We need a cart for machine shops that run CAT40 machining centres. The setter fills it with tooled-up holders at the crib, pushes it to the machine, parks it and lifts holders out one-handed. It should take at least 80 holders, cutter up, averaging 2.5 kg each with cutter. Tools run to 300 mm above the gauge line and 80 mm in diameter. Tool lengths differ between shops, so customers must be able to change the headroom with hand tools. The ground tapers mustn't get marked or stick, and the pusher's legs must be kept off the cutters. We'd also like to sell whatever a holder sits in as a loose part, to screw onto customers' own thick shelves.

It also needs a place for a 20 kg tightening fixture or a cutter dispenser. The fixture has two M8 bolts 138 mm apart and, crosswise about the same centre, needs two 21 mm openings 144 mm apart. The dispenser has eight M8 points in two rows 76 mm apart, at 0, 48, 90 and 125 mm along each row. The cart must pass a 1000 mm doorway, be no longer than 1250 mm, and have no holder seat above 1200 mm. Keep it under 100 kg empty. One person should start it full with no more than 220 N. Floors have joints, chips and coolant, so reckon on 0.3 g stops. People will lean down on any edge with 250 N, and it mustn't tip, even with only the fixture aboard.

We expect to sell about 600 a year at a middling price. We're a sheet-metal shop with welding and powder coating. There's no money for press dies, and we can pay for one dedicated tool at most, beyond simple weld jigs. One person should be able to do the final assembly.

# The design

**What the load amounts to**

If I reach 88 holders, they weigh 88 × 2.5 = 220 kg. With a 20 kg fixture and a cart under 100 kg, the floor carries about a third of a tonne. Three cases matter: the full cart stopped at 0.3 g, a full cart standing on an uneven floor, and an empty cart with the fixture on and someone leaning beside it. The last one pushes the wheels out towards the corners, and a 0.3 g stop with only the fixture aboard pushes the tray-end pair further still.

**Two levels of holders**

A CAT40 shank with its pull stud hangs 94 mm below the gauge line and must rise 98 mm to leave its seat. With a 300 mm tool, levels must therefore be at least 492 mm apart. Three levels would put the top one near 1270 mm, which is too high. One level of 80 holders needs about 0.82 m². In the length left by the handle and fixture, that makes a cart over 900 mm deep before bumpers, too wide for the doorway. Two levels fit, each a plate with 44 sockets.

A straight grid of 7 × 6 would give 42 sockets about 107 mm apart. I stagger them instead in eight columns 92 mm apart, five and six to a column. That gives 44 at the same 107 mm, and leaves the plate's middle free for a stiffening rib. Two 80 mm cutters then stand 27 mm apart, and fingers have 44 mm between flanges.

**Closed ends, open front and back**

Four posts would be light, but would leave the lower cutters facing the pusher's legs. Two closed side panels, each a channel 666 mm wide, shield them and carry the plates. Front and back stay open, so no socket is more than half the cart's depth from a hand.

An open box like this wants to lean over lengthwise. The plates resist that with edges 52 mm deep, held by two screws at each corner, and the panels' flanges widen from 38 to 89 mm at the foot. The panels have eleven plate positions 76.2 mm apart. I set the plates seven steps apart, 533 mm, because six steps would leave only 265 mm for a tool.

**Seating a ground taper**

A bare hole in steel would mark the shank, and a close-fitting cone would grip it. So each holder gets a nylon insert. The back of its flange lands on a ring, and the bore is 1.2 mm wider than the shank at the gauge line, so the taper can't wedge. Coolant drains through the open outlet. Three legs snap under the sheet, and two countersunk holes take screws in thick shelves.

At 52,800 inserts a year, this is where the one dedicated tool goes: a straight-pull injection mould. Windows in the ring above the barbs let it open without slides. The walls are about 3 mm.

**Sheet, and how it is shaped**

All sheet is 2.66 mm, laser-cut and, where it needs folds, bent, since 600 carts don't need dies. The chassis and tray cheeks are DC01 and the tool plates S235. The tray and handle brackets take leaning hands, so they are S355 with a 4 mm inside bend radius; the rest bend at 2.5 mm.

Each plate is a pan folded down on four sides, with 1 mm of play a side in the chassis for powder and bend scatter. Its corner holes are round because they brace the cart. Its side holes are slots. A 38 mm rib under the middle halves the sheet's span.

The base's long edges fold back at 45 degrees as rails. They stiffen the shelf and stand 45 mm proud of the panels as bumpers. Tabs on the panels drop into notches in the base and space them for welding.

**Wheels**

Wheels of 152 × 51 mm cross joints and chips. Two rigid castors go at the tray end and two braked swivel castors at the handle end, so the pusher steers from behind. Each carries about 328 × 9.81 / 4 = 800 N on average, or twice that when the cart rocks on two wheels, still far below its 545 kg rating.

Bolting through the shelf would mean holding sixteen heads from above. Instead, a pad under each corner carries four M10 weld screws pointing down, and the nuts go on from below. The pad reaches under panel and gusset and out to the rail's fold, so the load doesn't hang on the shelf alone.

With the rigid castors inside their panel, like the swivel ones, a 0.3 g stop with only the fixture aboard would tip the cart, by 211 N·m to 172. So would a push of about 170 N against a blocked wheel, which is less than the push allowed. The base therefore reaches 150 mm out past the panel, under the tray, and the rigid castors stand there, 88 mm outside the panel.

When the cart rocks, 1.6 kN × 0.088 m = 141 N·m has to get from such a castor into the panel. An upright rib over each one, 120 mm high and welded to shelf and panel beside the panel's bend, takes it at 141 / 6.4 = 22 MPa. If the shelf's edge and rail had to carry all of it on between the panels, they would see 141 / 2.45 = 58 MPa, where DC01 yields at 140 or more, and the castor would tilt by a tenth of a degree.

**A tray that people lean on**

The fixture sits on a tray 305 mm long at the end opposite the handle. Suppose it were bolted only through its 51 mm wall. The fixture and a lean, both taken at the outer edge, make 446 N × 0.305 m = 136 N·m, over just 23 mm from screws to wall foot: 5.9 kN of pull on the panel. Two tapered cheeks, 178 mm deep at the panel flanges, spread their screws over 152 mm instead. With everything on one cheek, its worst screw sees about 1.0 kN. An M6 screw at 14 N·m clamps with about 14 / (0.2 × 0.006) = 12 kN, and grips with 1.75 kN at a friction of 0.15.

**Handle**

A 22 × 1.5 mm tube lies 991 mm above the floor, with 47 mm behind it for a hand. A 250 N lean at mid-span gives 250 × 572 / 4 = 36 N·m, or 77 MPa. The brackets' saddles wrap past the tube's middle, so it is captive even before welding.

**Bought parts and assembly**

Castors, tube plugs, M6 flanged button-head screws, serrated nuts and M10 weld screws are bought.

1. Weld the screws into the pads, the pads, panels and castor ribs to the base, the plate ribs to the plates and the brackets to the tube. Powder coat.
2. Bolt on the castors.
3. Snap 44 inserts into each plate.
4. Lower in the first plate and bolt it, then the plugged handle, then the top plate.
5. Add the tray, then its cheeks.

**Check against the brief**

- **Capacity:** met, 88 holders.
- **Tool room:** met. There is 341 mm for tools on the lower plate, and the top is open. 80 mm cutters fit in any socket. A holder in the middle of the lower plate, or behind a panel's flange, may have to wait until tall ones in front of it are out.
- **Headroom:** met. Each plate has twelve screws. Six of the top plate's are shared with the tray, so the tray must come off first, or one screw in each cheek must move to a spare hole. To set that plate lower, take off both tray and handle, because their nuts are in its way.
- **Doorway:** met. The rails are 756 mm apart overall; swivel castors turned fully outward stay within 880 mm.
- **Length and height:** met, 1122 mm, with the top seats at 1070 mm.
- **Mass:** met, 87.8 kg.
- **Starting push:** to be tested. Rolling drag of 2 to 3 % gives 60 to 95 N; turning the castors adds to that.
- **Tapers:** met. Only the flange carries weight; if a holder rocks, its taper meets nylon, not steel.
- **Legs:** met. The panels cover the lower cutters at both ends. Cutters on the top plate stand open above them.
- **Leaning with only the fixture aboard:** met. The cart's 861 N acts about 400 mm inside the tray-end wheels, 344 N·m. The fixture takes 19 and a 250 N lean on the lip 54.
- **0.3 g stop:** missed handle first with some part loads, and to be tested with the plates full. I estimate 1.6 kN on a corner screw against 1.75 kN of grip, less what it takes to pull the plate's edges home. A harder knock slips the joint until the screws bear in their holes. Pushed tray end first, not tipping is met by the sums. With only the fixture aboard and the cart's weight about 0.6 m up, 0.3 × (861 × 0.6 + 196 × 1.07) = 218 N·m acts against 344 − 19 = 325 N·m. With the top plate full as well but the lower one empty, it is 218 + 0.3 × 1,080 × 1.09 = 571 N·m against 325 + 1,080 × 0.462 = 824 N·m. Closer that way round is that plate filled only in its three tray-end columns, whose 392 N act 0.232 m inside the wheels: 218 + 0.3 × 392 × 1.09 = 346 N·m against 325 + 392 × 0.232 = 416 N·m, and closest is the same with the lower plate's end column filled too, 367 N·m against 433 N·m. Pulled handle first with no fixture aboard, it is closer still, as the swivel wheels then trail 38 mm inwards, to 0.336 m from the cart's weight. With only the top plate's five handle-end columns filled, 0.3 × (861 × 0.6 + 687 × 1.09) = 380 N·m acts against 861 × 0.336 + 687 × 0.136 = 383 N·m, too little to rely on. With the lower plate full as well, it is 380 + 0.3 × 1,080 × 0.56 = 561 N·m against 383 + 1,080 × 0.274 = 679 N·m, so that plate must be filled first and emptied last. Filled only in its three handle-end columns, it does harm: 380 + 0.3 × 417 × 0.56 = 450 N·m against 383 + 417 × 0.044 = 401 N·m, and the cart tips. Before release, the swivel castors must therefore move out towards the handle, on a base that reaches past that panel too. Moving them 25 mm only balances this sum, so the distance has to be worked out with a margin. Against a blocked wheel, with only the fixture on, it takes a push of 325 / 0.99 = 328 N to tip the cart, and 220 N is allowed. A prototype still has to be tried with only the fixture on, in this stop and against a blocked wheel, and in this stop with the top plate's three tray-end columns and the lower plate's tray-end one filled too, and, with the castors moved, handle first with no fixture and those five columns filled, with and without the lower three.
- **Fixture, dispenser and loose sockets:** met. The tray has 10 mm wide slots 138 mm apart for the fixture's bolts and, crosswise about the same centre, 21 mm holes 144 mm apart. Eight 9 mm holes take the dispenser, in rows 76 mm apart, at 0, 48, 90 and 125 mm. Each insert has two 4.5 mm screw holes.
- **Tooling:** met. The insert's mould is the one dedicated tool beyond weld jigs.
- **Assembly by one person:** to be tested. Each plate screw needs a key outside and a spanner inside.
- **Price:** not costed.

Two weak spots remain. Pulled handle first, with tools only at the handle end of both plates and no fixture, the cart tips in a 0.3 g stop, and until the swivel castors are moved out only the order of filling guards against that. Coolant also drips onto the bottom shelf, which has to be wiped.

design.py (build123d, millimetres) builds the pieces and their assembly, and ends with product, the parts list, where each made piece names the folder of its shop programs. Its other words: bodies: what moves as one, the first standing still; joins: how the copies of a body hold; joints: a tree, each at 0 in the pose drawn; loose: taken away before the rest moves; rolls: how it runs on the floor; order: each copy with the way it comes from, and how far; show: about six seconds of the product at work; along: threaded on before the wire is fixed; prop: only held or worked on; carries: the load of its use; yearly: how many are made in a year; spec: the ratings, loads, sizes and flows of such a product.

FILE: design.py
"""Welded sheet-steel cart for 88 CAT40 tool holders."""
from math import copysign, cos, radians, sin, tan

from build123d import *


# Sheet and bolt holes
T = 2.66  # 12 gauge
BEND_R = 2.5
OUTER_R = BEND_R + T
HARD_BEND_R = 4  # in the S355 of tray and handle brackets, which bear a leaning hand
RELIEF = T / 2  # a pan's corner relief reaches this far past the bends, with this radius
SEAM = 0.3  # above it, each wall ends this far short of the next
CORNER_R = 3
BOLT_HOLE, BOLT_SLOT = 7, 10  # M6; slots only where the load runs across them
SCREW_L, LONG_SCREW_L = 16, 20

# Side panels
WIDTH, DEPTH, HEIGHT = 748, 666, 1067
FLANGE = 38
GUSSET_W, GUSSET_TOE = 89, 61  # above the toe it runs at 45 degrees into the flange
LEVELS, LEVEL_PITCH = 11, 76.2
CORNER_DROPS = (14, 43)  # corner bolts under a plate's top; the upper one lies clear of the bend
SIDE_DROP, SIDE_SPAN = 28, 314  # side bolts
TAB_W, TAB_SPAN, TAB_PLAY = 40, 360, 0.25  # tabs in notches of the base space the panels for welding

# Base
BASE_DEPTH = 756
BASE_REACH = 150  # past the panel, under the tray; with the rigid castors out there, a stop doesn't tip the cart
BASE_L, BASE_X = WIDTH + BASE_REACH, -BASE_REACH / 2  # its length, and where its middle lies
RAIL_SLOPE = 45
RAIL_GAP = T / 2  # to each gusset, for a degree of overbend and the panel's own scatter; the weld fills it
DECK_W = BASE_DEPTH - 2 * OUTER_R  # flat between the bends
RAIL = ((DECK_W - DEPTH) / 2 - RAIL_GAP + BEND_R * sin(radians(RAIL_SLOPE))) / cos(radians(RAIL_SLOPE))

# Castors, 6 x 2 in, on a 4 x 4 1/2 in plate with holes at 2 5/8 x 3 5/8 in
WHEELBASE, TRACK = 774, 634
CASTOR_H, WHEEL_D, WHEEL_W = 190.5, 152.4, 50.8
MOUNT_L, MOUNT_W, MOUNT_T, MOUNT_R = 114, 102, 4.8, 8
MOUNT_HOLES, MOUNT_HOLE = (92, 66.7), 11  # M10
PAD_L, PAD_W = 250, 150  # from the base's end and the rail's fold; at the tray end it reaches back under the panel's gusset
CASTOR_RIB_L, CASTOR_RIB_H, CASTOR_RIB_TOE = 145, 120, 15  # upright over each rigid castor, out from the panel
CASTOR_RIB_Y = DEPTH / 2 - OUTER_R  # beside the panel's bend, and between the weld screws' heads
STUD_L, STUD_HOLE, STUD_HEAD_D, STUD_HEAD_H = 20, 10.2, 20, 4  # weld screws in the pad, pointing down
HEAD_HOLE = STUD_HEAD_D + 1  # the heads lie in the base and locate the pad
FORK_GAP, FORK_T, LEG_W, AXLE_D = 62, 5, 51, 12.7
RACE_D, RACE_H = 76, 8
TRAIL, SWIVEL_POSE, PEDAL_POSE = 38, 42, 35
AXLE_Z = WHEEL_D / 2 - CASTOR_H
BASE_Z = CASTOR_H + T
DECK_Z = BASE_Z + T
PANEL_H = HEIGHT - DECK_Z

# Tool plates
# Edge and flange are drawn free; a corner's two screws pull them face to face with 1.6 of their 24 kN
PLATE_PLAY = 1  # a side, for the powder coat and the scatter of four bends
PLATE_L = WIDTH - 2 * (T + PLATE_PLAY)
PLATE_W = DEPTH - 2 * (T + PLATE_PLAY)
PLATE_EDGE = 52
PLATE_END = 44  # the edges along the panels stop above the handle's nuts
LOWER_Z = HEIGHT - 7 * LEVEL_PITCH
SOCKET_HOLE = 52.1  # with room for the coat and for the nylon to swell
RIB_L, RIB_H, RIB_CLIP = PLATE_W - 2 * T - 1, 38, 6
COLUMNS, ROWS, COLUMN_PITCH, ROW_PITCH = 8, 11, 92, 55.5
SOCKETS = {(c, r): ((c - (COLUMNS - 1) / 2) * COLUMN_PITCH, (r - (ROWS - 1) / 2) * ROW_PITCH)
           for c in range(COLUMNS) for r in range(ROWS) if (c + r) % 2}  # staggered: five and six a column

# CAT40 shank to ASME B5.50, from the gauge line
GAUGE_D, TAPER, TAPER_L = 44.45, 7 / 24, 68.4
V_FLANGE_D, V_ROOT_D, V_BACK, V_CENTRE, V_FRONT = 63.55, 56.25, 3.2, 11.1, 19.1

# Insert: the CAT40 flange rests on its ring, with the gauge line level with the plate
RING_D, RING_EDGE_R, MOUTH_CHAMFER = 76, 1.2, 0.8
SLEEVE_D, INSERT_H, OUTLET_D = 51.4, 50.8, 31.8
OUTLET_Z = V_BACK - INSERT_H
BORE_D = OUTLET_D - TAPER * OUTLET_Z  # at the gauge line; the ground taper stays free, so it can't wedge
LAND = 3  # the sleeve is straight where it passes through the plate
FLARE, FLARE_H, RIM_H = 2.6, 5, 10  # the outlet flares in a thickened rim, so that a pull stud can't hook under it
THROAT_Z = OUTLET_Z + FLARE_H
SCREW_SPAN, SCREW_HOLE, SCREW_SINK = 64, 4.5, 8.4  # for self-drilling flat-head No. 8 screws, in shelves too thick for the snap
FINGERS, FINGER_START, WINDOW_R, DRAFT = 3, 30, 30, 3
FINGER_W, FINGER_L, FINGER_T, SLIT = 8, 26, 2.6, 1.5
ROOT_R = (SLEEVE_D - TAPER * FINGER_L) / 2 + 0.4  # a finger's foot on the sleeve
TIP_R, TIP_Z = SOCKET_HOLE / 2 + 0.8, -T - 0.4  # its ledge under the plate
NOSE_R, NOSE_Z, NOSE_T = SOCKET_HOLE / 2 + 0.2, -0.5, 1.5  # its nose presses on the hole's wall and centres the insert

# Tray and cheeks; places on the tray are from its middle
TRAY_L, TRAY_H, TRAY_LIP = 305, 51, 14
TRAY_BOLTS = (37, 276)  # out from the panel
CHEEK_H, CHEEK_HEEL = 178, 30
# While the top plate is out, a screw moved to one of the two spare holes holds each cheek
CHEEK_DROPS = [i * LEVEL_PITCH + drop for i in range(3) for drop in CORNER_DROPS][:5]
VISE_AT, VISE_SLOT, VISE_SLOT_SPAN, VISE_HOLE, VISE_HOLE_SPAN = (-34, 220), (34, 10), 138, 21, 144
DISPENSER_HOLES, DISPENSER_HOLE = [(x, y) for x in (-106, -30) for y in (-69, -21, 21, 56)], 9

# Handle
TUBE_D, TUBE_WALL, TUBE_L = 22, 1.5, 604
HANDLE_REACH, HANDLE_Z = 58, HEIGHT - LEVEL_PITCH
BRACKET_SPAN, BRACKET_H, BRACKET_R = 572, 51, 14
BRACKET_L = HANDLE_REACH + 5  # the saddle wraps past the tube's middle and holds it captive
SADDLE_D = TUBE_D + 0.5
SADDLE_AT = HANDLE_REACH + (SADDLE_D - TUBE_D) / 2  # the tube lies on the saddle's bottom
PLUG_GRIP = 0.1  # a plug's ribs are drawn folded into the bore; free, they are about 1 wider than it
FOOT, FOOT_HOLE_AT = 30, 17
FOOT_HOLE_SPAN = 34  # a bit holder passes the tube; a plate at the second position shares the lower screws
HANDLE_HOLES = (BRACKET_SPAN - 2 * FOOT_HOLE_AT, FOOT_HOLE_SPAN)
END_SLOTS = ((SIDE_DROP, SIDE_SPAN), (FOOT_HOLE_SPAN / 2, HANDLE_HOLES[0]))  # (drop, span) in a plate, for side and handle screws

# The user's tooling; heights from the gauge line
LONG_CHUCK, SHORT_CHUCK, HEAD_ARBOR, STUB, SLIM = 91, 34, 40, 47, 143
SIDE_LOCKS = {  # name: diameter, neck, top, set screws
    "End mill holder": (49, 40, 117, 66, 94), "Bright end mill holder": (49, 40, 117, 66, 94),
    "Wide end mill holder": (60, 25, 117, 66, 94), "Short end mill holder": (59, 33, 73, 50),
    "Long end mill holder": (63, 72, 151, 97, 124),
}
SHANK_D, SET_SCREW = 25.4, 16  # M16 x 16
BORE_FLOOR = {name: sizes[3] - 12 for name, sizes in SIDE_LOCKS.items()}
NUT_THREAD, NUT_THREAD_L, COLLET_D, COLLET_L = 40, 14, 32, 40  # ER32, M40 x 1.5
SPIGOT_D, SPIGOT_L = 10, 15  # screw-in heads and arbor screws, M10

UP = (Align.CENTER, Align.CENTER, Align.MIN)
DOWN = (Align.CENTER, Align.CENTER, Align.MAX)


def level_heights(*drops):
    """Hole heights above a panel's foot, at every plate position."""
    return [PANEL_H - i * LEVEL_PITCH - drop for i in range(LEVELS) for drop in drops]


def bent_section(*points, radius=BEND_R):
    """Section of the sheet, bent along a middle line."""
    with BuildSketch() as section:
        with BuildLine():
            FilletPolyline(*points, radius=radius + T / 2)
        trace(line_width=T)
    return section.sketch


def raised_corners(sheet):
    """The cut corners of a sheet piece that stand above its foot."""
    return [edge for edge in sheet.edges() if abs(edge.length - T) < 1e-4 and edge.center().Z > T]


def pan(length, width, height, ends, radius):
    """A sheet on z = 0 with four edges folded up into closed corners; ends: the heights at -x and +x."""
    notch, seam = 2 * (radius + T + RELIEF), 2 * (T + SEAM)
    with BuildPart() as relief:
        Box(notch, notch, notch)
        fillet(relief.edges(), RELIEF)
    with BuildPart() as part:
        Box(length, width, height, align=UP)
        fillet(part.edges().group_by(Axis.Z)[0], radius + T)
        offset(amount=-T, openings=part.faces().sort_by(Axis.Z)[-1])
        with GridLocations(length, width, 2, 2):
            Box(seam, seam, height, align=UP, mode=Mode.SUBTRACT)
        with Locations((-length / 2, 0, ends[0]), (length / 2, 0, ends[1])):
            Box(seam, width, height, align=UP, mode=Mode.SUBTRACT)
        fillet(raised_corners(part), CORNER_R)
        with GridLocations(length, width, 2, 2):
            add(relief.part, mode=Mode.SUBTRACT)
    return part.part


def turned(*profile):
    """A solid of revolution about z, from (radius, height) corners."""
    with BuildPart() as part:
        with BuildSketch(Plane.XZ):
            Polygon(*profile, align=None)
        revolve()
    return part.part


def on_taper(d, z):
    """(radius, height) on the 7:24 cone that is d across at the gauge line."""
    return (d + TAPER * z) / 2, z


# ---- Made pieces

def web_holes():
    """Holes in a panel's broad face, for the plates' sides and the handle."""
    with BuildSketch() as holes:
        with Locations([(0, z) for z in level_heights(SIDE_DROP)]), GridLocations(SIDE_SPAN, 0, 2, 1):
            Circle(BOLT_HOLE / 2)
        with Locations((0, HANDLE_Z - DECK_Z)), GridLocations(*HANDLE_HOLES, 2, 2):  # the handle fits either end
            Circle(BOLT_HOLE / 2)
    return holes.sketch


def make_side_panel():
    with BuildPart() as panel:
        y = (DEPTH - T) / 2
        extrude(bent_section((GUSSET_W, -y), (T / 2, -y), (T / 2, y), (GUSSET_W, y)), PANEL_H, dir=(0, 0, 1))
        with BuildSketch(Plane.XZ):  # the flanges narrow above the gussets
            Polygon((GUSSET_W, GUSSET_TOE), (GUSSET_W, PANEL_H), (FLANGE, PANEL_H),
                    (FLANGE, GUSSET_TOE + GUSSET_W - FLANGE), align=None)
        extrude(amount=DEPTH, both=True, mode=Mode.SUBTRACT)
        fillet(raised_corners(panel), CORNER_R)
        with BuildSketch(Plane.XZ), Locations([(FLANGE / 2, z) for z in level_heights(*CORNER_DROPS)]):
            Circle(BOLT_HOLE / 2)
        extrude(amount=DEPTH, both=True, mode=Mode.SUBTRACT)
        with BuildSketch(Plane.YZ):
            add(web_holes())
        extrude(amount=T, mode=Mode.SUBTRACT)
        with Locations((T / 2, 0)), GridLocations(0, TAB_SPAN, 1, 2):
            Box(T, TAB_W, T, align=DOWN)
    return panel.part


def base_holes():
    """Holes for the weld screws' heads, and notches for the panels' tabs."""
    with BuildSketch() as holes:
        with GridLocations(WHEELBASE, TRACK, 2, 2), GridLocations(*MOUNT_HOLES, 2, 2):
            Circle(HEAD_HOLE / 2)
        with Locations((-BASE_X, 0)), GridLocations(WIDTH - T + TAB_PLAY, TAB_SPAN, 2, 2):
            Rectangle(T + TAB_PLAY, TAB_W + TAB_PLAY)
    return holes.sketch


def make_base():
    slope = radians(RAIL_SLOPE)
    setback = (BEND_R + T / 2) / tan(slope / 2)
    apex = DECK_W / 2 + setback
    y, z = apex - (RAIL + setback) * cos(slope), T / 2 + (RAIL + setback) * sin(slope)
    with BuildPart() as base:
        with BuildSketch(Plane.YZ):
            add(bent_section((-y, z), (-apex, T / 2), (apex, T / 2), (y, z)))
        extrude(amount=BASE_L / 2, both=True)
        fillet(raised_corners(base), CORNER_R)
        extrude(base_holes(), T, mode=Mode.SUBTRACT)
    return base.part


def mount_outline():
    with BuildSketch() as outline:
        RectangleRounded(MOUNT_L, MOUNT_W, MOUNT_R)
        with GridLocations(*MOUNT_HOLES, 2, 2):
            Circle(MOUNT_HOLE / 2, mode=Mode.SUBTRACT)
    return outline.sketch


def make_castor_pad():
    with BuildPart() as pad:  # carries a castor's four weld screws, and leads its load to panel, gusset and rail
        with BuildSketch():
            with Locations(((BASE_L - WHEELBASE) / 2, (DECK_W - TRACK) / 2)):
                RectangleRounded(PAD_L, PAD_W, CORNER_R, align=Align.MAX)
            with GridLocations(*MOUNT_HOLES, 2, 2):
                Circle(STUD_HOLE / 2, mode=Mode.SUBTRACT)
        extrude(amount=T / 2, both=True)
    return pad.part


def make_castor_rib():
    with BuildPart() as rib:  # leads a rigid castor's load into the panel
        with BuildSketch() as outline:
            Polygon((0, 0), (0, CASTOR_RIB_H), (-CASTOR_RIB_TOE, CASTOR_RIB_H), (-CASTOR_RIB_L, CASTOR_RIB_TOE),
                    (-CASTOR_RIB_L, 0), align=None)
            fillet(outline.vertices(), CORNER_R)
        extrude(amount=T)
    return rib.part


def make_tool_plate():
    with BuildPart() as plate:
        add(pan(PLATE_L, PLATE_W, PLATE_EDGE, (PLATE_END, PLATE_END), BEND_R), rotation=(180, 0, 0))
        with Locations(*SOCKETS.values()):
            Hole(SOCKET_HOLE / 2)
        with BuildSketch(Plane.XZ), Locations([(0, -drop) for drop in CORNER_DROPS]), GridLocations(WIDTH - FLANGE, 0, 2, 1):
            Circle(BOLT_HOLE / 2)  # round, as these brace the cart
        extrude(amount=DEPTH, both=True, mode=Mode.SUBTRACT)
        with BuildSketch(Plane.YZ):
            for drop, span in END_SLOTS:
                with Locations((0, -drop)), GridLocations(span, 0, 2, 1):
                    SlotOverall(BOLT_SLOT, BOLT_HOLE)
        extrude(amount=WIDTH, both=True, mode=Mode.SUBTRACT)
    return plate.part


def make_plate_rib():
    with BuildPart() as rib:  # halves the plate's span, so that a full load sags it under 3 mm
        with BuildSketch() as outline:
            Rectangle(RIB_L, RIB_H)
            chamfer(outline.vertices(), RIB_CLIP)
        extrude(amount=T)
    return rib.part


def snap_window():
    """The opening through ring and sleeve in which a snap finger stands."""
    depth = FINGER_L + V_BACK
    width = FINGER_W + 2 * (SLIT + depth * tan(radians(DRAFT)))
    with BuildPart() as window:
        with BuildSketch(Plane.YZ), Locations((0, V_BACK)):
            Trapezoid(width, depth, 90 - DRAFT, rotation=180, align=(Align.CENTER, Align.MIN))
        extrude(amount=WINDOW_R)
    return window.part


def sleeve():
    """An insert's sleeve with its flared outlet, still without the bore."""
    throat, rim, draft = on_taper(BORE_D, THROAT_Z), on_taper(SLEEVE_D, OUTLET_Z + RIM_H), tan(radians(1))
    return turned((0, THROAT_Z), throat, (throat[0] + FLARE, OUTLET_Z), (rim[0] - RIM_H * draft, OUTLET_Z), rim,
                  (SLEEVE_D / 2 - LAND * draft, -LAND), (SLEEVE_D / 2, 0), (0, 0))


def make_insert():
    with BuildPart() as strip:
        with BuildSketch(Plane.YZ.offset(FINGER_W)), Locations((0, -FINGER_L)):
            Trapezoid(FINGER_W, FINGER_L, 90 - DRAFT, align=(Align.CENTER, Align.MIN))
        extrude(amount=WINDOW_R)
    with BuildPart() as fingers:  # they flare up from the sleeve and catch under the plate
        with PolarLocations(0, FINGERS, FINGER_START):
            add(strip.part)
        add(turned((ROOT_R - FINGER_T, -FINGER_L), (ROOT_R, -FINGER_L), (TIP_R, TIP_Z), (NOSE_R, TIP_Z), (NOSE_R, NOSE_Z),
                   (NOSE_R - NOSE_T, NOSE_Z), (TIP_R - FINGER_T, TIP_Z)), mode=Mode.INTERSECT)
    with BuildPart() as insert:
        with BuildSketch():
            Circle(RING_D / 2)
        extrude(amount=V_BACK, taper=1)
        fillet(insert.edges().sort_by(Axis.Z)[-1], RING_EDGE_R)
        add(sleeve())
        bore = turned((0, THROAT_Z), on_taper(BORE_D, THROAT_Z), on_taper(BORE_D, V_BACK), (0, V_BACK))
        add(bore, mode=Mode.SUBTRACT)  # takes a CAT40 or BT40 shank, 7:24
        chamfer(insert.edges().group_by(Axis.Z)[-1].sort_by(SortBy.RADIUS)[0], MOUTH_CHAMFER)
        with Locations((0, 0, V_BACK)), GridLocations(SCREW_SPAN, 0, 2, 1):  # sunk, to leave the flange's seat flat
            CounterSinkHole(SCREW_HOLE / 2, SCREW_SINK / 2)
        with PolarLocations(0, FINGERS, FINGER_START):
            add(snap_window(), mode=Mode.SUBTRACT)
        add(fingers.part)
    return insert.part


def tray_holes():
    """Fixings for a tool-changing vise and a cutter dispenser."""
    with BuildSketch() as holes:
        with Locations(VISE_AT):
            with GridLocations(VISE_SLOT_SPAN, 0, 2, 1):
                SlotOverall(*VISE_SLOT)
            with GridLocations(0, VISE_HOLE_SPAN, 1, 2):
                Circle(VISE_HOLE / 2)
        with Locations(DISPENSER_HOLES):
            Circle(DISPENSER_HOLE / 2)
    return holes.sketch


def make_tray():
    with BuildPart() as tray:
        add(pan(TRAY_L, DEPTH, TRAY_H, (TRAY_LIP, TRAY_H), HARD_BEND_R))  # the outer edge is a low lip
        extrude(tray_holes(), T, mode=Mode.SUBTRACT)
        with BuildSketch(Plane.XZ), Locations([(TRAY_L / 2 - x, TRAY_H - SIDE_DROP) for x in TRAY_BOLTS]):
            Circle(BOLT_HOLE / 2)
        extrude(amount=DEPTH, both=True, mode=Mode.SUBTRACT)
        with BuildSketch(Plane.YZ), Locations((0, TRAY_H - SIDE_DROP)), GridLocations(SIDE_SPAN, 0, 2, 1):
            Circle(BOLT_HOLE / 2)
        extrude(amount=TRAY_L, mode=Mode.SUBTRACT)
    return tray.part


def make_tray_cheek():
    with BuildPart() as cheek:
        with BuildSketch() as outline:
            Polygon((FLANGE, 0), (-TRAY_L, 0), (-TRAY_L, -TRAY_H), (-CHEEK_HEEL, -CHEEK_H), (FLANGE, -CHEEK_H), align=None)
            fillet(outline.vertices(), CORNER_R)
            with Locations([(FLANGE / 2, -drop) for drop in CHEEK_DROPS] + [(-x, -SIDE_DROP) for x in TRAY_BOLTS]):
                Circle(BOLT_HOLE / 2, mode=Mode.SUBTRACT)
        extrude(amount=T)
    return cheek.part


def make_handle_bracket():
    with BuildPart() as bracket:
        extrude(bent_section((BRACKET_L, T / 2), (T / 2, T / 2), (T / 2, FOOT), radius=HARD_BEND_R), BRACKET_H / 2, both=True)
        fillet(bracket.edges().filter_by(Axis.Y).group_by(Axis.X)[-1], BRACKET_R)
        fillet(bracket.edges().filter_by(Axis.X).group_by(Axis.Y)[-1], CORNER_R)
        with Locations(Plane.XZ), Locations((SADDLE_AT, 0)):
            Hole(SADDLE_D / 2)
        with Locations(Plane.YZ), Locations((FOOT_HOLE_AT, 0)), GridLocations(0, FOOT_HOLE_SPAN, 1, 2):
            Hole(BOLT_HOLE / 2)
    return bracket.part


def make_handle_tube():
    with BuildPart() as tube:
        Cylinder(TUBE_D / 2, TUBE_L)
        Hole(TUBE_D / 2 - TUBE_WALL)
    return tube.part


# ---- Bought parts

def make_tube_plug():
    bore = TUBE_D / 2 - TUBE_WALL
    with BuildPart() as plug:
        Cylinder(TUBE_D / 2, 4, align=UP)
        fillet(plug.edges().sort_by(Axis.Z)[-1], 1.6)
        Cylinder(bore - 1.2, 13, align=DOWN)
        with Locations([(0, 0, -2.8 * rib) for rib in (1, 2, 3, 4)]):
            Cylinder(bore + PLUG_GRIP / 2, 0.9, align=UP)
        Cylinder(bore - 2.8, 13, align=DOWN, mode=Mode.SUBTRACT)
    return plug.part


def hexagon(flats, height):
    with BuildPart() as part:
        with BuildSketch():
            RegularPolygon(flats / 2, 6, major_radius=False)
        extrude(amount=height)
    return part.part


def make_screw(length):
    with BuildPart() as screw:  # ISO 7380-2, M6
        with BuildSketch(Plane.XZ):
            with BuildLine():
                Polyline((2.5, 3.3), (0, 3.3), (0, -length), (3, -length), (3, 0), (6.8, 0), (6.8, 1.2), (5.25, 1.2))
                RadiusArc((5.25, 1.2), (2.5, 3.3), -5.6)
            make_face()
        revolve()
        with Locations((0, 0, 1)):
            add(hexagon(4, 3), mode=Mode.SUBTRACT)
    return screw.part


def make_castor_bolt():
    with BuildPart() as bolt:  # M10 weld screw, as welded
        Cylinder(STUD_HEAD_D / 2, STUD_HEAD_H, align=UP)
        fillet(bolt.edges().sort_by(Axis.Z)[-1], 1)
        Cylinder(5, STUD_L, align=DOWN)
    return bolt.part


def make_lock_nut(d, flats, flange, edge):
    with BuildPart() as nut:  # DIN 6923; the teeth under the flange are left out
        add(hexagon(flats, d))
        add(turned((0, 0), (flange / 2, 0), (flange / 2, edge), (0.48 * flats, 2 * edge), (0, 2 * edge)))
        Hole(d / 2)
    return nut.part


def fork(top, trail):
    """A castor's fork with its axle, hanging from z = top."""
    outside = FORK_GAP + 2 * FORK_T
    with BuildPart() as part:
        with BuildSketch(Plane.XZ):
            SlotCenterPoint((0, top), (trail, AXLE_Z), LEG_W)
        extrude(amount=outside / 2, both=True)
        split(bisect_by=Plane.XY.offset(top), keep=Keep.BOTTOM)
        with Locations((0, 0, top - FORK_T)):
            Box(WHEEL_D, FORK_GAP, CASTOR_H, align=DOWN, mode=Mode.SUBTRACT)
        with Locations(Location((trail, 0, AXLE_Z), (90, 0, 0))):
            Cylinder(AXLE_D / 2, outside + 18)
            fillet(part.edges(Select.LAST).filter_by(lambda e: abs(e.center().Y) > outside / 2 + 8), 3)
    return part.part


def make_rigid_fork():
    with BuildPart() as part:
        extrude(mount_outline(), -MOUNT_T)
        add(fork(-MOUNT_T, 0))
    return part.part


def make_swivel_plate():
    with BuildPart() as part:
        extrude(mount_outline(), -MOUNT_T)
        Cylinder(RACE_D / 2, MOUNT_T + RACE_H - 0.2, align=DOWN)
    return part.part


def make_swivel_fork():
    with BuildPart() as part:
        add(fork(-MOUNT_T - 2 * RACE_H, TRAIL))
        with Locations((0, 0, -MOUNT_T - RACE_H)):
            Cylinder(RACE_D / 2, RACE_H, align=DOWN)
    return part.part


def make_wheel():
    side = [(AXLE_D / 2 + 0.1, FORK_GAP / 2 - 0.2), (27, FORK_GAP / 2 - 0.2), (30, 7), (60, 7),
            (65, WHEEL_W / 2), (WHEEL_D / 2, WHEEL_W / 2)]  # hub, sunk web, rim
    with BuildPart() as wheel:
        add(turned(*[(r, -z) for r, z in side], *side[::-1]))
        fillet(wheel.edges().filter_by(GeomType.CIRCLE).group_by(SortBy.RADIUS)[-1], 5)
    return wheel.part


def make_brake_pedal():
    with BuildPart() as pedal:  # its face cam clamps the wheel's hub
        with BuildSketch():
            Circle(20)
            Rectangle(136, 12)
        extrude(amount=3)
        with BuildSketch(Plane.XZ.offset(-6)), Locations((0, 14)), GridLocations(108, 0, 2, 1):  # treads
            RectangleRounded(30, 28, 6)
        extrude(amount=3)
        Hole(AXLE_D / 2 + 0.1)
    return pedal.part


# ---- The user's tooling

def make_holder(*nose, screws=(), bore=(SPIGOT_D, SPIGOT_L + 5)):
    """A CAT40 holder with its pull stud; nose: (radius, height) corners above the flange; bore: (diameter, depth)."""
    end, top, rim, root = -TAPER_L, nose[-1][1], V_FLANGE_D / 2, V_ROOT_D / 2
    stud = [(0, -26), (7, -26), (9.5, -23), (9.5, -20), (7, -19), (7, -4), (11.5, -4), (11.5, 0)]
    with BuildPart() as holder:  # the stud is one with the body
        add(turned(*[(r, end + z) for r, z in stud], on_taper(GAUGE_D, end), (GAUGE_D / 2, 0), (GAUGE_D / 2, V_BACK),
                   (rim, V_BACK), (rim, V_CENTRE - 4), (root, V_CENTRE - 2), (root, V_CENTRE + 2), (rim, V_CENTRE + 4),
                   (rim, V_FRONT), (nose[0][0], V_FRONT), *nose, (0, top)))
        with Locations((rim + 22.8, 0), (-rim - 25, 0)):  # drive slots
            Box(V_FLANGE_D, 16.1, V_FRONT, align=UP, mode=Mode.SUBTRACT)
        for z in screws:
            with Locations(Location((0, 0, z), (0, 90, 0))):
                Cylinder(SET_SCREW / 2, rim, align=UP, mode=Mode.SUBTRACT)
        with Locations((0, 0, top)):
            Hole(bore[0] / 2, bore[1])
    return holder.part


def side_lock(name):
    d, neck, top, *screws = SIDE_LOCKS[name]
    nose = (20, neck), (d / 2, neck + 2), (d / 2, top - 9), (d / 2 - 8, top)
    return make_holder(*nose, screws=screws, bore=(SHANK_D, top - BORE_FLOOR[name]))


def collet_chuck(shoulder):
    r = NUT_THREAD / 2
    return make_holder((20.5, shoulder), (r, shoulder), (r, shoulder + NUT_THREAD_L), bore=(COLLET_D, COLLET_L))


def make_set_screw():
    with BuildPart() as screw:
        Cylinder(SET_SCREW / 2, SET_SCREW, align=DOWN)
        add(hexagon(8, -6), mode=Mode.SUBTRACT)
    return screw.part


def make_collet_nut():
    with BuildPart() as nut:
        Cylinder(24, 24, align=UP)
        chamfer(nut.edges().sort_by(Axis.Z)[-1], 3)
        with PolarLocations(24, 6):  # spanner slots
            Box(4, 6, 14, align=UP, mode=Mode.SUBTRACT)
        Cylinder(NUT_THREAD / 2, NUT_THREAD_L, align=UP, mode=Mode.SUBTRACT)
        Hole(11)
    return nut.part


def make_boring_head():
    with BuildPart() as head:
        Cylinder(21.5, 40, align=UP)
        chamfer(head.edges().sort_by(Axis.Z)[-1], 8)
        with Locations((0, 0, 40)), PolarLocations(18, 4):  # chip pockets
            Box(20, 9, 28, mode=Mode.SUBTRACT)
        with Locations((0, 0, 8)), PolarLocations(21.5, 6):
            Cylinder(2.5, 10, rotation=(0, 90, 0), mode=Mode.SUBTRACT)
    return head.part


def make_cutter(d, shank, length, flutes):
    """A drill or mill with twisted flutes above a plain shank."""
    with BuildSketch() as section:
        Circle(d / 2)
        with PolarLocations(d / 2, flutes):
            Circle(min(d / 3, d / flutes), mode=Mode.SUBTRACT)
    with BuildPart() as cutter:
        with Locations((0, 0, shank)):
            add(Solid.extrude_linear_with_rotation(section.face(), (0, 0, 0), (0, 0, length), 60 * length / d))
        if shank:
            Cylinder(d / 2, shank, align=UP)
    return cutter.part


def in_collet(cutter):
    with BuildPart() as part:  # the collet, which the nut clamps, is a plain sleeve on the shank
        add(cutter)
        Cylinder(COLLET_D / 2, COLLET_L, align=UP)
    return part.part


def screw_in(head):
    with BuildPart() as part:  # a shell mill's arbor screw is one with the cutter
        add(head)
        Cylinder(SPIGOT_D / 2, SPIGOT_L, align=DOWN)
    return part.part


# ---- Places

FRONT, BACK, LEFT, RIGHT, ABOVE, BELOW = [0, -1, 0], [0, 1, 0], [-1, 0, 0], [1, 0, 0], [0, 0, 1], [0, 0, -1]
SIDES = (-1, 1)
CORNER_X = (WIDTH - FLANGE) / 2
PLATE_GRIP = 2 * T + PLATE_PLAY


def flange_screws(stage, x, z, grip, lap=0):
    """A screw from the front and one from the back, each as (stage, seat, way out, grip)."""
    return [(stage, (x, s * (DEPTH / 2 + lap), z), (0, s, 0), grip + lap) for s in SIDES]


def web_screws(stage, side, span, z, grip, lap=0):
    """Two screws through a panel's broad face."""
    return [(stage, (side * (WIDTH / 2 + lap), s * span / 2, z), (side, 0, 0), grip + lap) for s in SIDES]


SHORT_SCREWS = sum([
    *[flange_screws("lower", s * CORNER_X, LOWER_Z - drop, PLATE_GRIP) for s in SIDES for drop in CORNER_DROPS],
    *[web_screws("lower", s, SIDE_SPAN, LOWER_Z - SIDE_DROP, PLATE_GRIP) for s in SIDES],
    *[flange_screws("top", CORNER_X, HEIGHT - drop, PLATE_GRIP) for drop in CORNER_DROPS],
    web_screws("top", 1, SIDE_SPAN, HEIGHT - SIDE_DROP, PLATE_GRIP),
    *[flange_screws("cheeks", -WIDTH / 2 - x, HEIGHT - SIDE_DROP, T, T) for x in TRAY_BOLTS],
], [])
LONG_SCREWS = sum([  # these clamp three sheets when a plate is set behind them
    *[web_screws("handle", 1, HANDLE_HOLES[0], HANDLE_Z + s * FOOT_HOLE_SPAN / 2, T, T) for s in SIDES],
    web_screws("tray", -1, SIDE_SPAN, HEIGHT - SIDE_DROP, PLATE_GRIP, T),
    *[flange_screws("cheeks", -CORNER_X, HEIGHT - drop, PLATE_GRIP, T) for drop in CORNER_DROPS],
    flange_screws("cheeks", -CORNER_X, HEIGHT - CHEEK_DROPS[-1], T, T),
], [])
SCREWS = SHORT_SCREWS + LONG_SCREWS
RIGID = [(BASE_X - WHEELBASE / 2, s * TRACK / 2, CASTOR_H) for s in SIDES]
SWIVEL = [(BASE_X + WHEELBASE / 2, s * TRACK / 2, CASTOR_H) for s in SIDES]
CASTOR_BOLTS = [(x + i * MOUNT_HOLES[0] / 2, y + j * MOUNT_HOLES[1] / 2) for x, y, _ in RIGID + SWIVEL for i in SIDES for j in SIDES]
PADS = [Location((x, y, z + T / 2), (180 * (y < 0), 180 * (x < 0), 0)) for x, y, z in RIGID + SWIVEL]  # two lie turned over
AXLES = [Pos(at) * Rot(0, 0, turn) * Pos(trail, 0, AXLE_Z) * Rot(90, 0, 0)
         for castors, turn, trail in ((RIGID, 0, 0), (SWIVEL, SWIVEL_POSE, TRAIL)) for at in castors]
INSERTS = [(z, *socket) for z in (LOWER_Z, HEIGHT) for socket in SOCKETS]

BRIGHT, BLACK, BRONZE = "polished steel", "blackened steel", "copper"
HOLDERS = {  # name: finish, then (plate, column, row, turn) of each copy
    "Long collet chuck": (BRIGHT, (HEIGHT, 0, 3, 0), (HEIGHT, 7, 10, 90), (LOWER_Z, 2, 1, 0), (LOWER_Z, 7, 0, 0),
                          (LOWER_Z, 5, 10, 90), (LOWER_Z, 3, 8, 90)),
    "Short collet chuck": (BRIGHT, (LOWER_Z, 4, 5, 0), (LOWER_Z, 7, 2, 0)),
    "Shrink chuck": (BRIGHT, (HEIGHT, 5, 2, 90), (LOWER_Z, 7, 8, 0), (LOWER_Z, 7, 10, 90)),
    "Slim shrink chuck": (BRIGHT, (HEIGHT, 1, 10, 90)),
    "Extension holder": (BLACK, (HEIGHT, 1, 2, 0)),
    "Boring arbor": (BLACK, (HEIGHT, 0, 7, 90), (HEIGHT, 3, 10, 90), (HEIGHT, 3, 0, 0), (LOWER_Z, 5, 2, 0)),
    "Stub holder": (BRIGHT, (HEIGHT, 1, 0, 0), (LOWER_Z, 1, 2, 0), (HEIGHT, 5, 0, 90), (LOWER_Z, 3, 0, 0), (HEIGHT, 2, 7, 0),
                    (HEIGHT, 4, 7, 0), (HEIGHT, 5, 10, 0), (HEIGHT, 5, 4, 90), (LOWER_Z, 5, 4, 0), (LOWER_Z, 7, 6, 0)),
    "End mill holder": (BLACK, (HEIGHT, 0, 1, -80), (HEIGHT, 5, 6, -170), (LOWER_Z, 5, 6, -85)),
    "Bright end mill holder": (BRIGHT, (LOWER_Z, 5, 0, -125)),
    "Wide end mill holder": (BRIGHT, (LOWER_Z, 6, 5, -160)),
    "Short end mill holder": (BLACK, (LOWER_Z, 7, 4, -175), (HEIGHT, 3, 6, 180), (HEIGHT, 7, 0, 180)),
    "Long end mill holder": (BLACK, (LOWER_Z, 2, 3, -145), (HEIGHT, 7, 6, -175)),
}
FITTED = {  # name: finish, then (holder, its copy, height on it) of each copy
    "Collet nut": (BLACK, *[("Long collet chuck", n, LONG_CHUCK) for n in range(1, 7)],
                   *[("Short collet chuck", n, SHORT_CHUCK) for n in (1, 2)]),
    "Boring head": (BRIGHT, *[("Boring arbor", n, HEAD_ARBOR) for n in range(1, 5)]),
    "Small drill": (BRIGHT, ("Stub holder", 1, STUB)),
    "Medium drill": (BRIGHT, ("Stub holder", 2, STUB)),
    "Large drill": (BRIGHT, ("Short collet chuck", 1, SHORT_CHUCK + NUT_THREAD_L - COLLET_L)),
    "Large shell mill": ("#c9a3a0 steel", ("Stub holder", 3, STUB)),
    "Small shell mill": (BRIGHT, ("Stub holder", 4, STUB)),
    "Slot mill": (BRIGHT, ("Extension holder", 1, SLIM)),
    "Small end mill": (BRONZE, ("Short end mill holder", 1, BORE_FLOOR["Short end mill holder"])),
    "Large end mill": (BRONZE, ("Long end mill holder", 1, BORE_FLOOR["Long end mill holder"])),
}


def seats(name):
    """Where the copies of a holder, or of what is fitted to holders, stand."""
    if name in FITTED:
        return [seats(holder)[n - 1] * Pos(0, 0, z) for holder, n, z in FITTED[name][1:]]
    return [Location((*SOCKETS[c, r], z), turn) for z, c, r, turn in HOLDERS[name][1:]]


SET_SCREWS = [seat * Location((min(d / 2 - 0.5, SHANK_D / 2 + SET_SCREW), 0, z), (0, 90, 0))
              for name, (d, _, _, *screws) in SIDE_LOCKS.items() for seat in seats(name) for z in screws]


def copies(piece, places):
    return [place * piece for place in places]


if __name__ == "__main__":
    panel, bracket = make_side_panel(), make_handle_bracket()
    handle = Location((WIDTH / 2 + HANDLE_REACH, 0, HANDLE_Z), (90, 0, 0))
    assembly = Compound(children=[
        Pos(BASE_X, 0, BASE_Z) * make_base(),  # Base-1
        *copies(make_castor_pad(), PADS),  # Castor pad
        *copies(make_castor_rib(), [Location((-WIDTH / 2, y, DECK_Z), (90, 0, 0)) for y in (T - CASTOR_RIB_Y, CASTOR_RIB_Y)]),  # Castor rib
        Pos(-WIDTH / 2, 0, DECK_Z) * panel,  # Side panel-1
        Pos(WIDTH / 2, 0, DECK_Z) * Rot(0, 0, 180) * panel,  # Side panel-2
        *copies(make_tool_plate(), [Pos(0, 0, LOWER_Z), Pos(0, 0, HEIGHT)]),  # Tool plate
        *copies(make_plate_rib(), [Pos(-T / 2, 0, z - T - RIB_H / 2) * Plane.YZ.location for z in (LOWER_Z, HEIGHT)]),  # Plate rib
        *copies(make_insert(), [Pos(*SOCKETS[c, r], z) for z, c, r in INSERTS]),  # Insert
        *copies(make_tray_cheek(), [Location((-WIDTH / 2, y, HEIGHT), (90, 0, 0)) for y in (-DEPTH / 2, DEPTH / 2 + T)]),  # Tray cheek
        Pos(-(WIDTH + TRAY_L) / 2, 0, HEIGHT - TRAY_H) * make_tray(),  # Tray-1
        Pos(WIDTH / 2, -BRACKET_SPAN / 2, HANDLE_Z) * bracket,  # Handle bracket-1
        Pos(WIDTH / 2, BRACKET_SPAN / 2, HANDLE_Z) * Rot(180, 0, 0) * bracket,  # Handle bracket-2
        handle * make_handle_tube(),  # Handle tube-1
        *copies(make_tube_plug(), [handle * Rot(a, 0, 0) * Pos(0, 0, TUBE_L / 2) for a in (0, 180)]),  # Tube plug
        *copies(make_screw(SCREW_L), [Plane(at, z_dir=way).location for _, at, way, _ in SHORT_SCREWS]),  # Screw
        *copies(make_screw(LONG_SCREW_L), [Plane(at, z_dir=way).location for _, at, way, _ in LONG_SCREWS]),  # Long screw
        *copies(make_lock_nut(6, 10, 14.2, 1.1), [Plane(at, z_dir=-Vector(way)).offset(grip).location for _, at, way, grip in SCREWS]),  # Lock nut
        *copies(make_rigid_fork(), map(Pos, RIGID)),  # Rigid fork
        *copies(make_wheel(), AXLES[:2]),  # Rigid wheel
        *copies(make_swivel_plate(), map(Pos, SWIVEL)),  # Swivel plate
        *copies(make_swivel_fork(), [Location(at, SWIVEL_POSE) for at in SWIVEL]),  # Swivel fork
        *copies(make_wheel(), AXLES[2:]),  # Swivel wheel
        *copies(make_brake_pedal(), [axle * Location((0, 0, FORK_GAP / 2 + FORK_T), PEDAL_POSE) for axle in AXLES[2:]]),  # Brake pedal
        *copies(make_castor_bolt(), [Pos(*at, BASE_Z) for at in CASTOR_BOLTS]),  # Castor bolt
        *copies(make_lock_nut(10, 15, 21.8, 1.5), [Location((*at, CASTOR_H - MOUNT_T), (180, 0, 0)) for at in CASTOR_BOLTS]),  # Castor nut
        *copies(collet_chuck(LONG_CHUCK), seats("Long collet chuck")),  # Long collet chuck
        *copies(collet_chuck(SHORT_CHUCK), seats("Short collet chuck")),  # Short collet chuck
        *copies(make_holder((19, 25), (14.5, 100), (14.5, 142), (12, 145), bore=(12, 12)), seats("Shrink chuck")),  # Shrink chuck
        *copies(make_holder((16, 25), (11.5, 90), (11.5, 145), bore=(10, 10)), seats("Slim shrink chuck")),  # Slim shrink chuck
        *copies(make_holder((19.5, 25), (15, 85), (15, SLIM - 3), (12, SLIM)), seats("Extension holder")),  # Extension holder
        *copies(make_holder((21, HEAD_ARBOR)), seats("Boring arbor")),  # Boring arbor
        *copies(make_holder((15, STUB - 4), (11, STUB)), seats("Stub holder")),  # Stub holder
        *copies(side_lock("End mill holder"), seats("End mill holder")),  # End mill holder
        *copies(side_lock("Bright end mill holder"), seats("Bright end mill holder")),  # Bright end mill holder
        *copies(side_lock("Wide end mill holder"), seats("Wide end mill holder")),  # Wide end mill holder
        *copies(side_lock("Short end mill holder"), seats("Short end mill holder")),  # Short end mill holder
        *copies(side_lock("Long end mill holder"), seats("Long end mill holder")),  # Long end mill holder
        *copies(make_set_screw(), SET_SCREWS),  # Set screw
        *copies(make_collet_nut(), seats("Collet nut")),  # Collet nut
        *copies(screw_in(make_boring_head()), seats("Boring head")),  # Boring head
        *copies(screw_in(make_cutter(10, 25, 50, 2)), seats("Small drill")),  # Small drill
        *copies(screw_in(make_cutter(16, 20, 95, 2)), seats("Medium drill")),  # Medium drill
        *copies(in_collet(make_cutter(20, 66, 145, 2)), seats("Large drill")),  # Large drill
        *copies(screw_in(make_cutter(100, 0, 50, 10)), seats("Large shell mill")),  # Large shell mill
        *copies(screw_in(make_cutter(50, 0, 52, 10)), seats("Small shell mill")),  # Small shell mill
        *copies(screw_in(make_cutter(21, 56, 8, 3)), seats("Slot mill")),  # Slot mill
        *copies(make_cutter(SHANK_D, 38, 48, 5), seats("Small end mill")),  # Small end mill
        *copies(make_cutter(SHANK_D, 103, 50, 5), seats("Large end mill")),  # Large end mill
    ])


def named(name, count, first=1):
    return [f"{name}-{n}" for n in range(first, first + count)]


def put(names, way, travel):
    return {"put": names, "from": list(way), "travel": travel}


def bolting(stage):
    """Steps for one stage's screws, from outside, and their nuts, through the open front or into the tray."""
    screws, sets = named("Screw", len(SHORT_SCREWS)) + named("Long screw", len(LONG_SCREWS)), {}
    for n, (its_stage, at, way, _) in enumerate(SCREWS, 1):
        if its_stage == stage:
            sets.setdefault((way, at[0]), []).append(n)
    for (way, x), numbers in sorted(sets.items()):
        way_out = [[0, 0, 70]] if x < -WIDTH / 2 - T else [[0, 0, -70], [-x, 0, 0], [0, -BASE_DEPTH, 0]]
        yield put([screws[n - 1] for n in numbers], way, 25)
        yield {"put": [f"Lock nut-{n}" for n in numbers], "path": [[-15 * v for v in way], *way_out]}


def studded_pad(n):
    return {"group": f"pad {n}", "steps": [{"put": [f"Castor pad-{n}"]}, put(named("Castor bolt", 4, 4 * n - 3), ABOVE, 30)]}


def castor_bolting():
    """The nuts come up past the wheels; nothing has to be held from above."""
    for side in SIDES:
        nuts = [n for n, (x, _) in enumerate(CASTOR_BOLTS, 1) if side * (x - BASE_X - copysign(WHEELBASE / 2, x)) > 0]
        yield {"put": [f"Castor nut-{n}" for n in nuts], "path": [[0, 0, -20], [side * 100, 0, 0], [0, 0, -150]]}


def tooling(n, z):
    """The tools of the plate at z, put together off the cart."""
    def here(name, places):
        return [(f"{name}-{i}", at) for i, at in enumerate(places, 1) if 0 <= at.position.Z - z < HEIGHT - LOWER_Z]

    holders, cutters, nuts = ([copy for name in names for copy, _ in here(name, seats(name))]
                              for names in (HOLDERS, [name for name in FITTED if name != "Collet nut"], ["Collet nut"]))
    screws = [{"put": [copy], "path": [list(20 * at.z_axis.direction), [0, 0, 200]]} for copy, at in here("Set screw", SET_SCREWS)]
    return {"group": f"tools {n}", "steps": [{"put": holders}, put(cutters, ABOVE, 200), put(nuts, ABOVE, 200), *screws]}


def filled_plate(n):
    inserts = named("Insert", len(SOCKETS), 1 + (n - 1) * len(SOCKETS))
    return {"group": f"plate {n}",
            "steps": [{"put": [f"Tool plate-{n}"]}, put([f"Plate rib-{n}"], BELOW, 60), put(inserts, ABOVE, 60)]}


def axle_hinge(name, on, axle, **more):
    return {"name": name, "type": "hinge", "on": on, "moves": name, "at": list(axle.position), "axis": list(axle.z_axis.direction), **more}


def both(joint, value):
    return {f"{joint} {n}": value for n in (1, 2)}


def thread(male, d, pitch, start, end):
    return {"threads": [{"male": male, "d": d, "pitch": pitch, "from": [0, 0, start], "to": [0, 0, end]}]}


STEEL = {"material": "steel DC01", "finish": "#2c2d2f paint"}  # both paints are powder coats
HARD_STEEL = {**STEEL, "material": "structural steel S355"}
GOLD = {"material": "mild steel S235", "finish": "#b48c2c paint"}
RIGID_CASTOR = {"bought": "rigid castor 152 x 51, glass-filled nylon wheel, plate 114 x 102, 545 kg", "material": "steel", "finish": "zinc steel"}
SWIVEL_CASTOR = {**RIGID_CASTOR, "bought": "swivel castor with side brake 152 x 51, glass-filled nylon wheel, plate 114 x 102, 545 kg"}
WHEEL = {"material": "PA6-GF30", "finish": "black plastic", "grams": 750}
TOOL_THREADS = {
    "Collet nut": thread(False, NUT_THREAD, 1.5, 0, NUT_THREAD_L),
    **{name: thread(True, NUT_THREAD, 1.5, z, z + NUT_THREAD_L)
       for name, z in (("Long collet chuck", LONG_CHUCK), ("Short collet chuck", SHORT_CHUCK))},
    **{name: thread(False, SPIGOT_D, 1.5, z, z - SPIGOT_L - 3)
       for name, z in (("Extension holder", SLIM), ("Boring arbor", HEAD_ARBOR), ("Stub holder", STUB))},
    **{name: thread(True, SPIGOT_D, 1.5, 0, -SPIGOT_L)
       for name in ("Boring head", "Small drill", "Medium drill", "Large shell mill", "Small shell mill", "Slot mill")},
    **{name: {"threads": [{"male": False, "d": SET_SCREW, "pitch": 2, "from": [d / 2, 0, z], "to": [SHANK_D / 2, 0, z]} for z in screws]}
       for name, (d, _, _, *screws) in SIDE_LOCKS.items()},
}

product = {
    "name": "CAT40 tool holder cart",
    "yearly": 600,
    "pieces": {
        "Base": {"folder": "base", **STEEL},
        "Castor pad": {"folder": "castor_pad", **STEEL},
        "Castor rib": {"folder": "castor_rib", **STEEL},
        "Side panel": {"folder": "side_panel", **STEEL},
        "Tool plate": {"folder": "tool_plate", **GOLD},
        "Plate rib": {"folder": "plate_rib", **GOLD},
        "Insert": {"folder": "insert", "material": "PA6", "finish": "black plastic"},
        "Tray cheek": {"folder": "tray_cheek", **STEEL},
        "Tray": {"folder": "tray", **HARD_STEEL},
        "Handle bracket": {"folder": "handle_bracket", **HARD_STEEL},
        "Handle tube": {"folder": "handle_tube", **STEEL, "material": "mild steel S235"},
        "Tube plug": {"bought": "ribbed tube end plug for tube dia. 22 x 1-2", "material": "polyethylene",
                      "finish": "grey plastic", "grams": 2.9},
        **{name: {"bought": f"flanged button head screw M6 x {length}, class 10.9, black zinc", "material": "steel", "finish": BLACK,
                  **thread(True, 6, 1, 0, -length)} for name, length in (("Screw", SCREW_L), ("Long screw", LONG_SCREW_L))},
        # Tightened to 14 N m, for 12 kN; the teeth bite through the coat
        "Lock nut": {"bought": "serrated flange nut M6, class 10, black zinc, DIN 6923", "material": "steel, class 10",
                     "finish": BLACK, **thread(False, 6, 1, 0, 6)},
        "Castor bolt": {"bought": f"projection weld screw M10 x {STUD_L}, class 8.8, unplated", "material": "steel",
                        "finish": BLACK, **thread(True, 10, 1.5, -T, -STUD_L)},
        # Tightened to 45 N m
        "Castor nut": {"bought": "serrated flange nut M10, class 8, zinc plated, DIN 6923", "material": "steel, class 8",
                       "finish": "zinc steel", **thread(False, 10, 1.5, 0, 10)},
        "Rigid fork": {**RIGID_CASTOR, "grams": 750},
        "Rigid wheel": {**RIGID_CASTOR, **WHEEL},
        "Swivel plate": {**SWIVEL_CASTOR, "grams": 500},
        "Swivel fork": {**SWIVEL_CASTOR, "grams": 700},
        "Swivel wheel": {**SWIVEL_CASTOR, **WHEEL},
        "Brake pedal": {**SWIVEL_CASTOR, "grams": 90},
        **{name: {"bought": "CAT40 " * (name in HOLDERS) + name.lower(), "material": "steel", "finish": finish, "prop": True,
                  **TOOL_THREADS.get(name, {})} for name, (finish, *_) in (HOLDERS | FITTED).items()},
        "Set screw": {"bought": "ISO4026 M16x16", "finish": BRIGHT, "prop": True},
    },
    "bodies": {
        "frame": [],
        **{f"rigid wheel {n}": [f"Rigid wheel-{n}"] for n in (1, 2)},
        **{f"swivel {n}": [f"Swivel fork-{n}"] for n in (1, 2)},
        **{f"swivel wheel {n}": [f"Swivel wheel-{n}"] for n in (1, 2)},
        **{f"brake {n}": [f"Brake pedal-{n}"] for n in (1, 2)},
        "holder": ["End mill holder-1", *named("Set screw", 2)],
    },
    "joins": [
        *[[name, "Base-1", "weld"] for name in named("Side panel", 2)],  # MIG, along the foot and from gusset to rail
        *[[name, "Base-1", "weld"] for name in named("Castor pad", 4)],  # MIG stitches on all four edges
        *[[name, piece, "weld"] for name in named("Castor rib", 2) for piece in ("Base-1", "Side panel-1")],  # MIG, from the cart's middle
        *[[f"Castor bolt-{i + 1}", f"Castor pad-{i // 4 + 1}", "weld"] for i in range(len(CASTOR_BOLTS))],  # projection welds
        *[[f"Plate rib-{n}", f"Tool plate-{n}", "weld"] for n in (1, 2)],  # MIG stitches and both ends, in a jig
        *[[name, "Handle tube-1", "weld"] for name in named("Handle bracket", 2)],  # MIG, round the saddle
        *[[name, "Handle tube-1", "press"] for name in named("Tube plug", 2)],
        *[[f"Insert-{i + 1}", f"Tool plate-{i // len(SOCKETS) + 1}", "snap"] for i in range(len(INSERTS))],
    ],
    "joints": [
        *[axle_hinge(f"rigid wheel {n}", "frame", AXLES[n - 1]) for n in (1, 2)],
        *[axle_hinge(f"swivel {n}", "frame", Pos(SWIVEL[n - 1])) for n in (1, 2)],
        *[axle_hinge(f"swivel wheel {n}", f"swivel {n}", AXLES[n + 1]) for n in (1, 2)],
        # A pedal stays set by the friction of its face cam, which is inside the bought castor and left undrawn
        *[axle_hinge(f"brake {n}", f"swivel {n}", AXLES[n + 1], range=[-2 * PEDAL_POSE, 0],
                     holds_by=[f"Brake pedal-{n}", f"Swivel fork-{n}"]) for n in (1, 2)],
        {"name": "lift holder", "type": "slide", "on": "frame", "moves": "holder", "at": list(seats("End mill holder")[0].position),
         "axis": ABOVE, "range": [0, 160], "loose": True},
    ],
    "rolls": {"along": LEFT, "wheels": [[f"{kind.lower()} wheel {n}", f"{kind} wheel-{n}"] for kind in ("Rigid", "Swivel") for n in (1, 2)]},
    "order": [  # chassis, plates and handle go to the powder line once welded, before anything else is fitted
        {"put": ["Base-1"]},
        *[step for n in range(1, 5) for step in (studded_pad(n), put([f"@pad {n}"], BELOW, 20))],
        put(named("Side panel", 2), ABOVE, 60),  # welded with a gauge plate bolted in at the top
        put(named("Castor rib", 2), ABOVE, 60),
        put(named("Rigid fork", 2) + named("Rigid wheel", 2), BELOW, 30),
        put([f"{name}-{n}" for name in ("Swivel plate", "Swivel fork", "Swivel wheel", "Brake pedal") for n in (1, 2)], BELOW, 30),
        *castor_bolting(),
        filled_plate(1),
        put(["@plate 1"], ABOVE, 600),
        *bolting("lower"),
        {"group": "handle", "steps": [{"put": ["Handle tube-1"]}, put(["Handle bracket-1"], FRONT, 30), put(["Handle bracket-2"], BACK, 30),
                                      put(["Tube plug-1"], FRONT, 20), put(["Tube plug-2"], BACK, 20)]},
        put(["@handle"], RIGHT, 30),
        *bolting("handle"),
        filled_plate(2),
        put(["@plate 2"], ABOVE, 70),
        *bolting("top"),
        put(["Tray-1"], LEFT, 30),
        *bolting("tray"),
        put(["Tray cheek-1"], FRONT, 20),
        put(["Tray cheek-2"], BACK, 20),
        *bolting("cheeks"),
        tooling(1, LOWER_Z),
        {"put": ["@tools 1"], "path": [[0, 0, 110], [-FLANGE, 0, 0], [0, -BASE_DEPTH, 0]]},
        tooling(2, HEIGHT),
        put(["@tools 2"], ABOVE, 110),
    ],
    "show": [
        {"move": both("brake", -2 * PEDAL_POSE), "seconds": 0.6},
        {"move": both("swivel", -SWIVEL_POSE), "seconds": 0.8},
        {"move": {"roll": 400}, "seconds": 2},
        {"move": both("brake", 0), "seconds": 0.6},
        {"move": {"lift holder": 160}, "seconds": 1.2},
        {"move": {"lift holder": 0}, "seconds": 1},
    ],
    "carries": [{"on": ["Tool plate-1"], "newtons": 1080}, {"on": ["Tool plate-2"], "newtons": 1080}, {"on": ["Tray-1"], "newtons": 250}],
    "spec": {"size": [TRAY_L + WIDTH + HANDLE_REACH + TUBE_D / 2, BASE_DEPTH, None], "grams": 87800,  # empty
             # The insert takes a spindle's shank but is a storage socket: shorter, 1.2 wider, with no keys or drawbar
             "mates": [["Insert-1", "CAT40 spindle", [*SOCKETS[0, 1], LOWER_Z], ABOVE], ["End mill holder-1", "CAT40 holder"]],
             "loads": [{"on": "Handle tube-1", "newtons": 220, "way": LEFT}]},
}
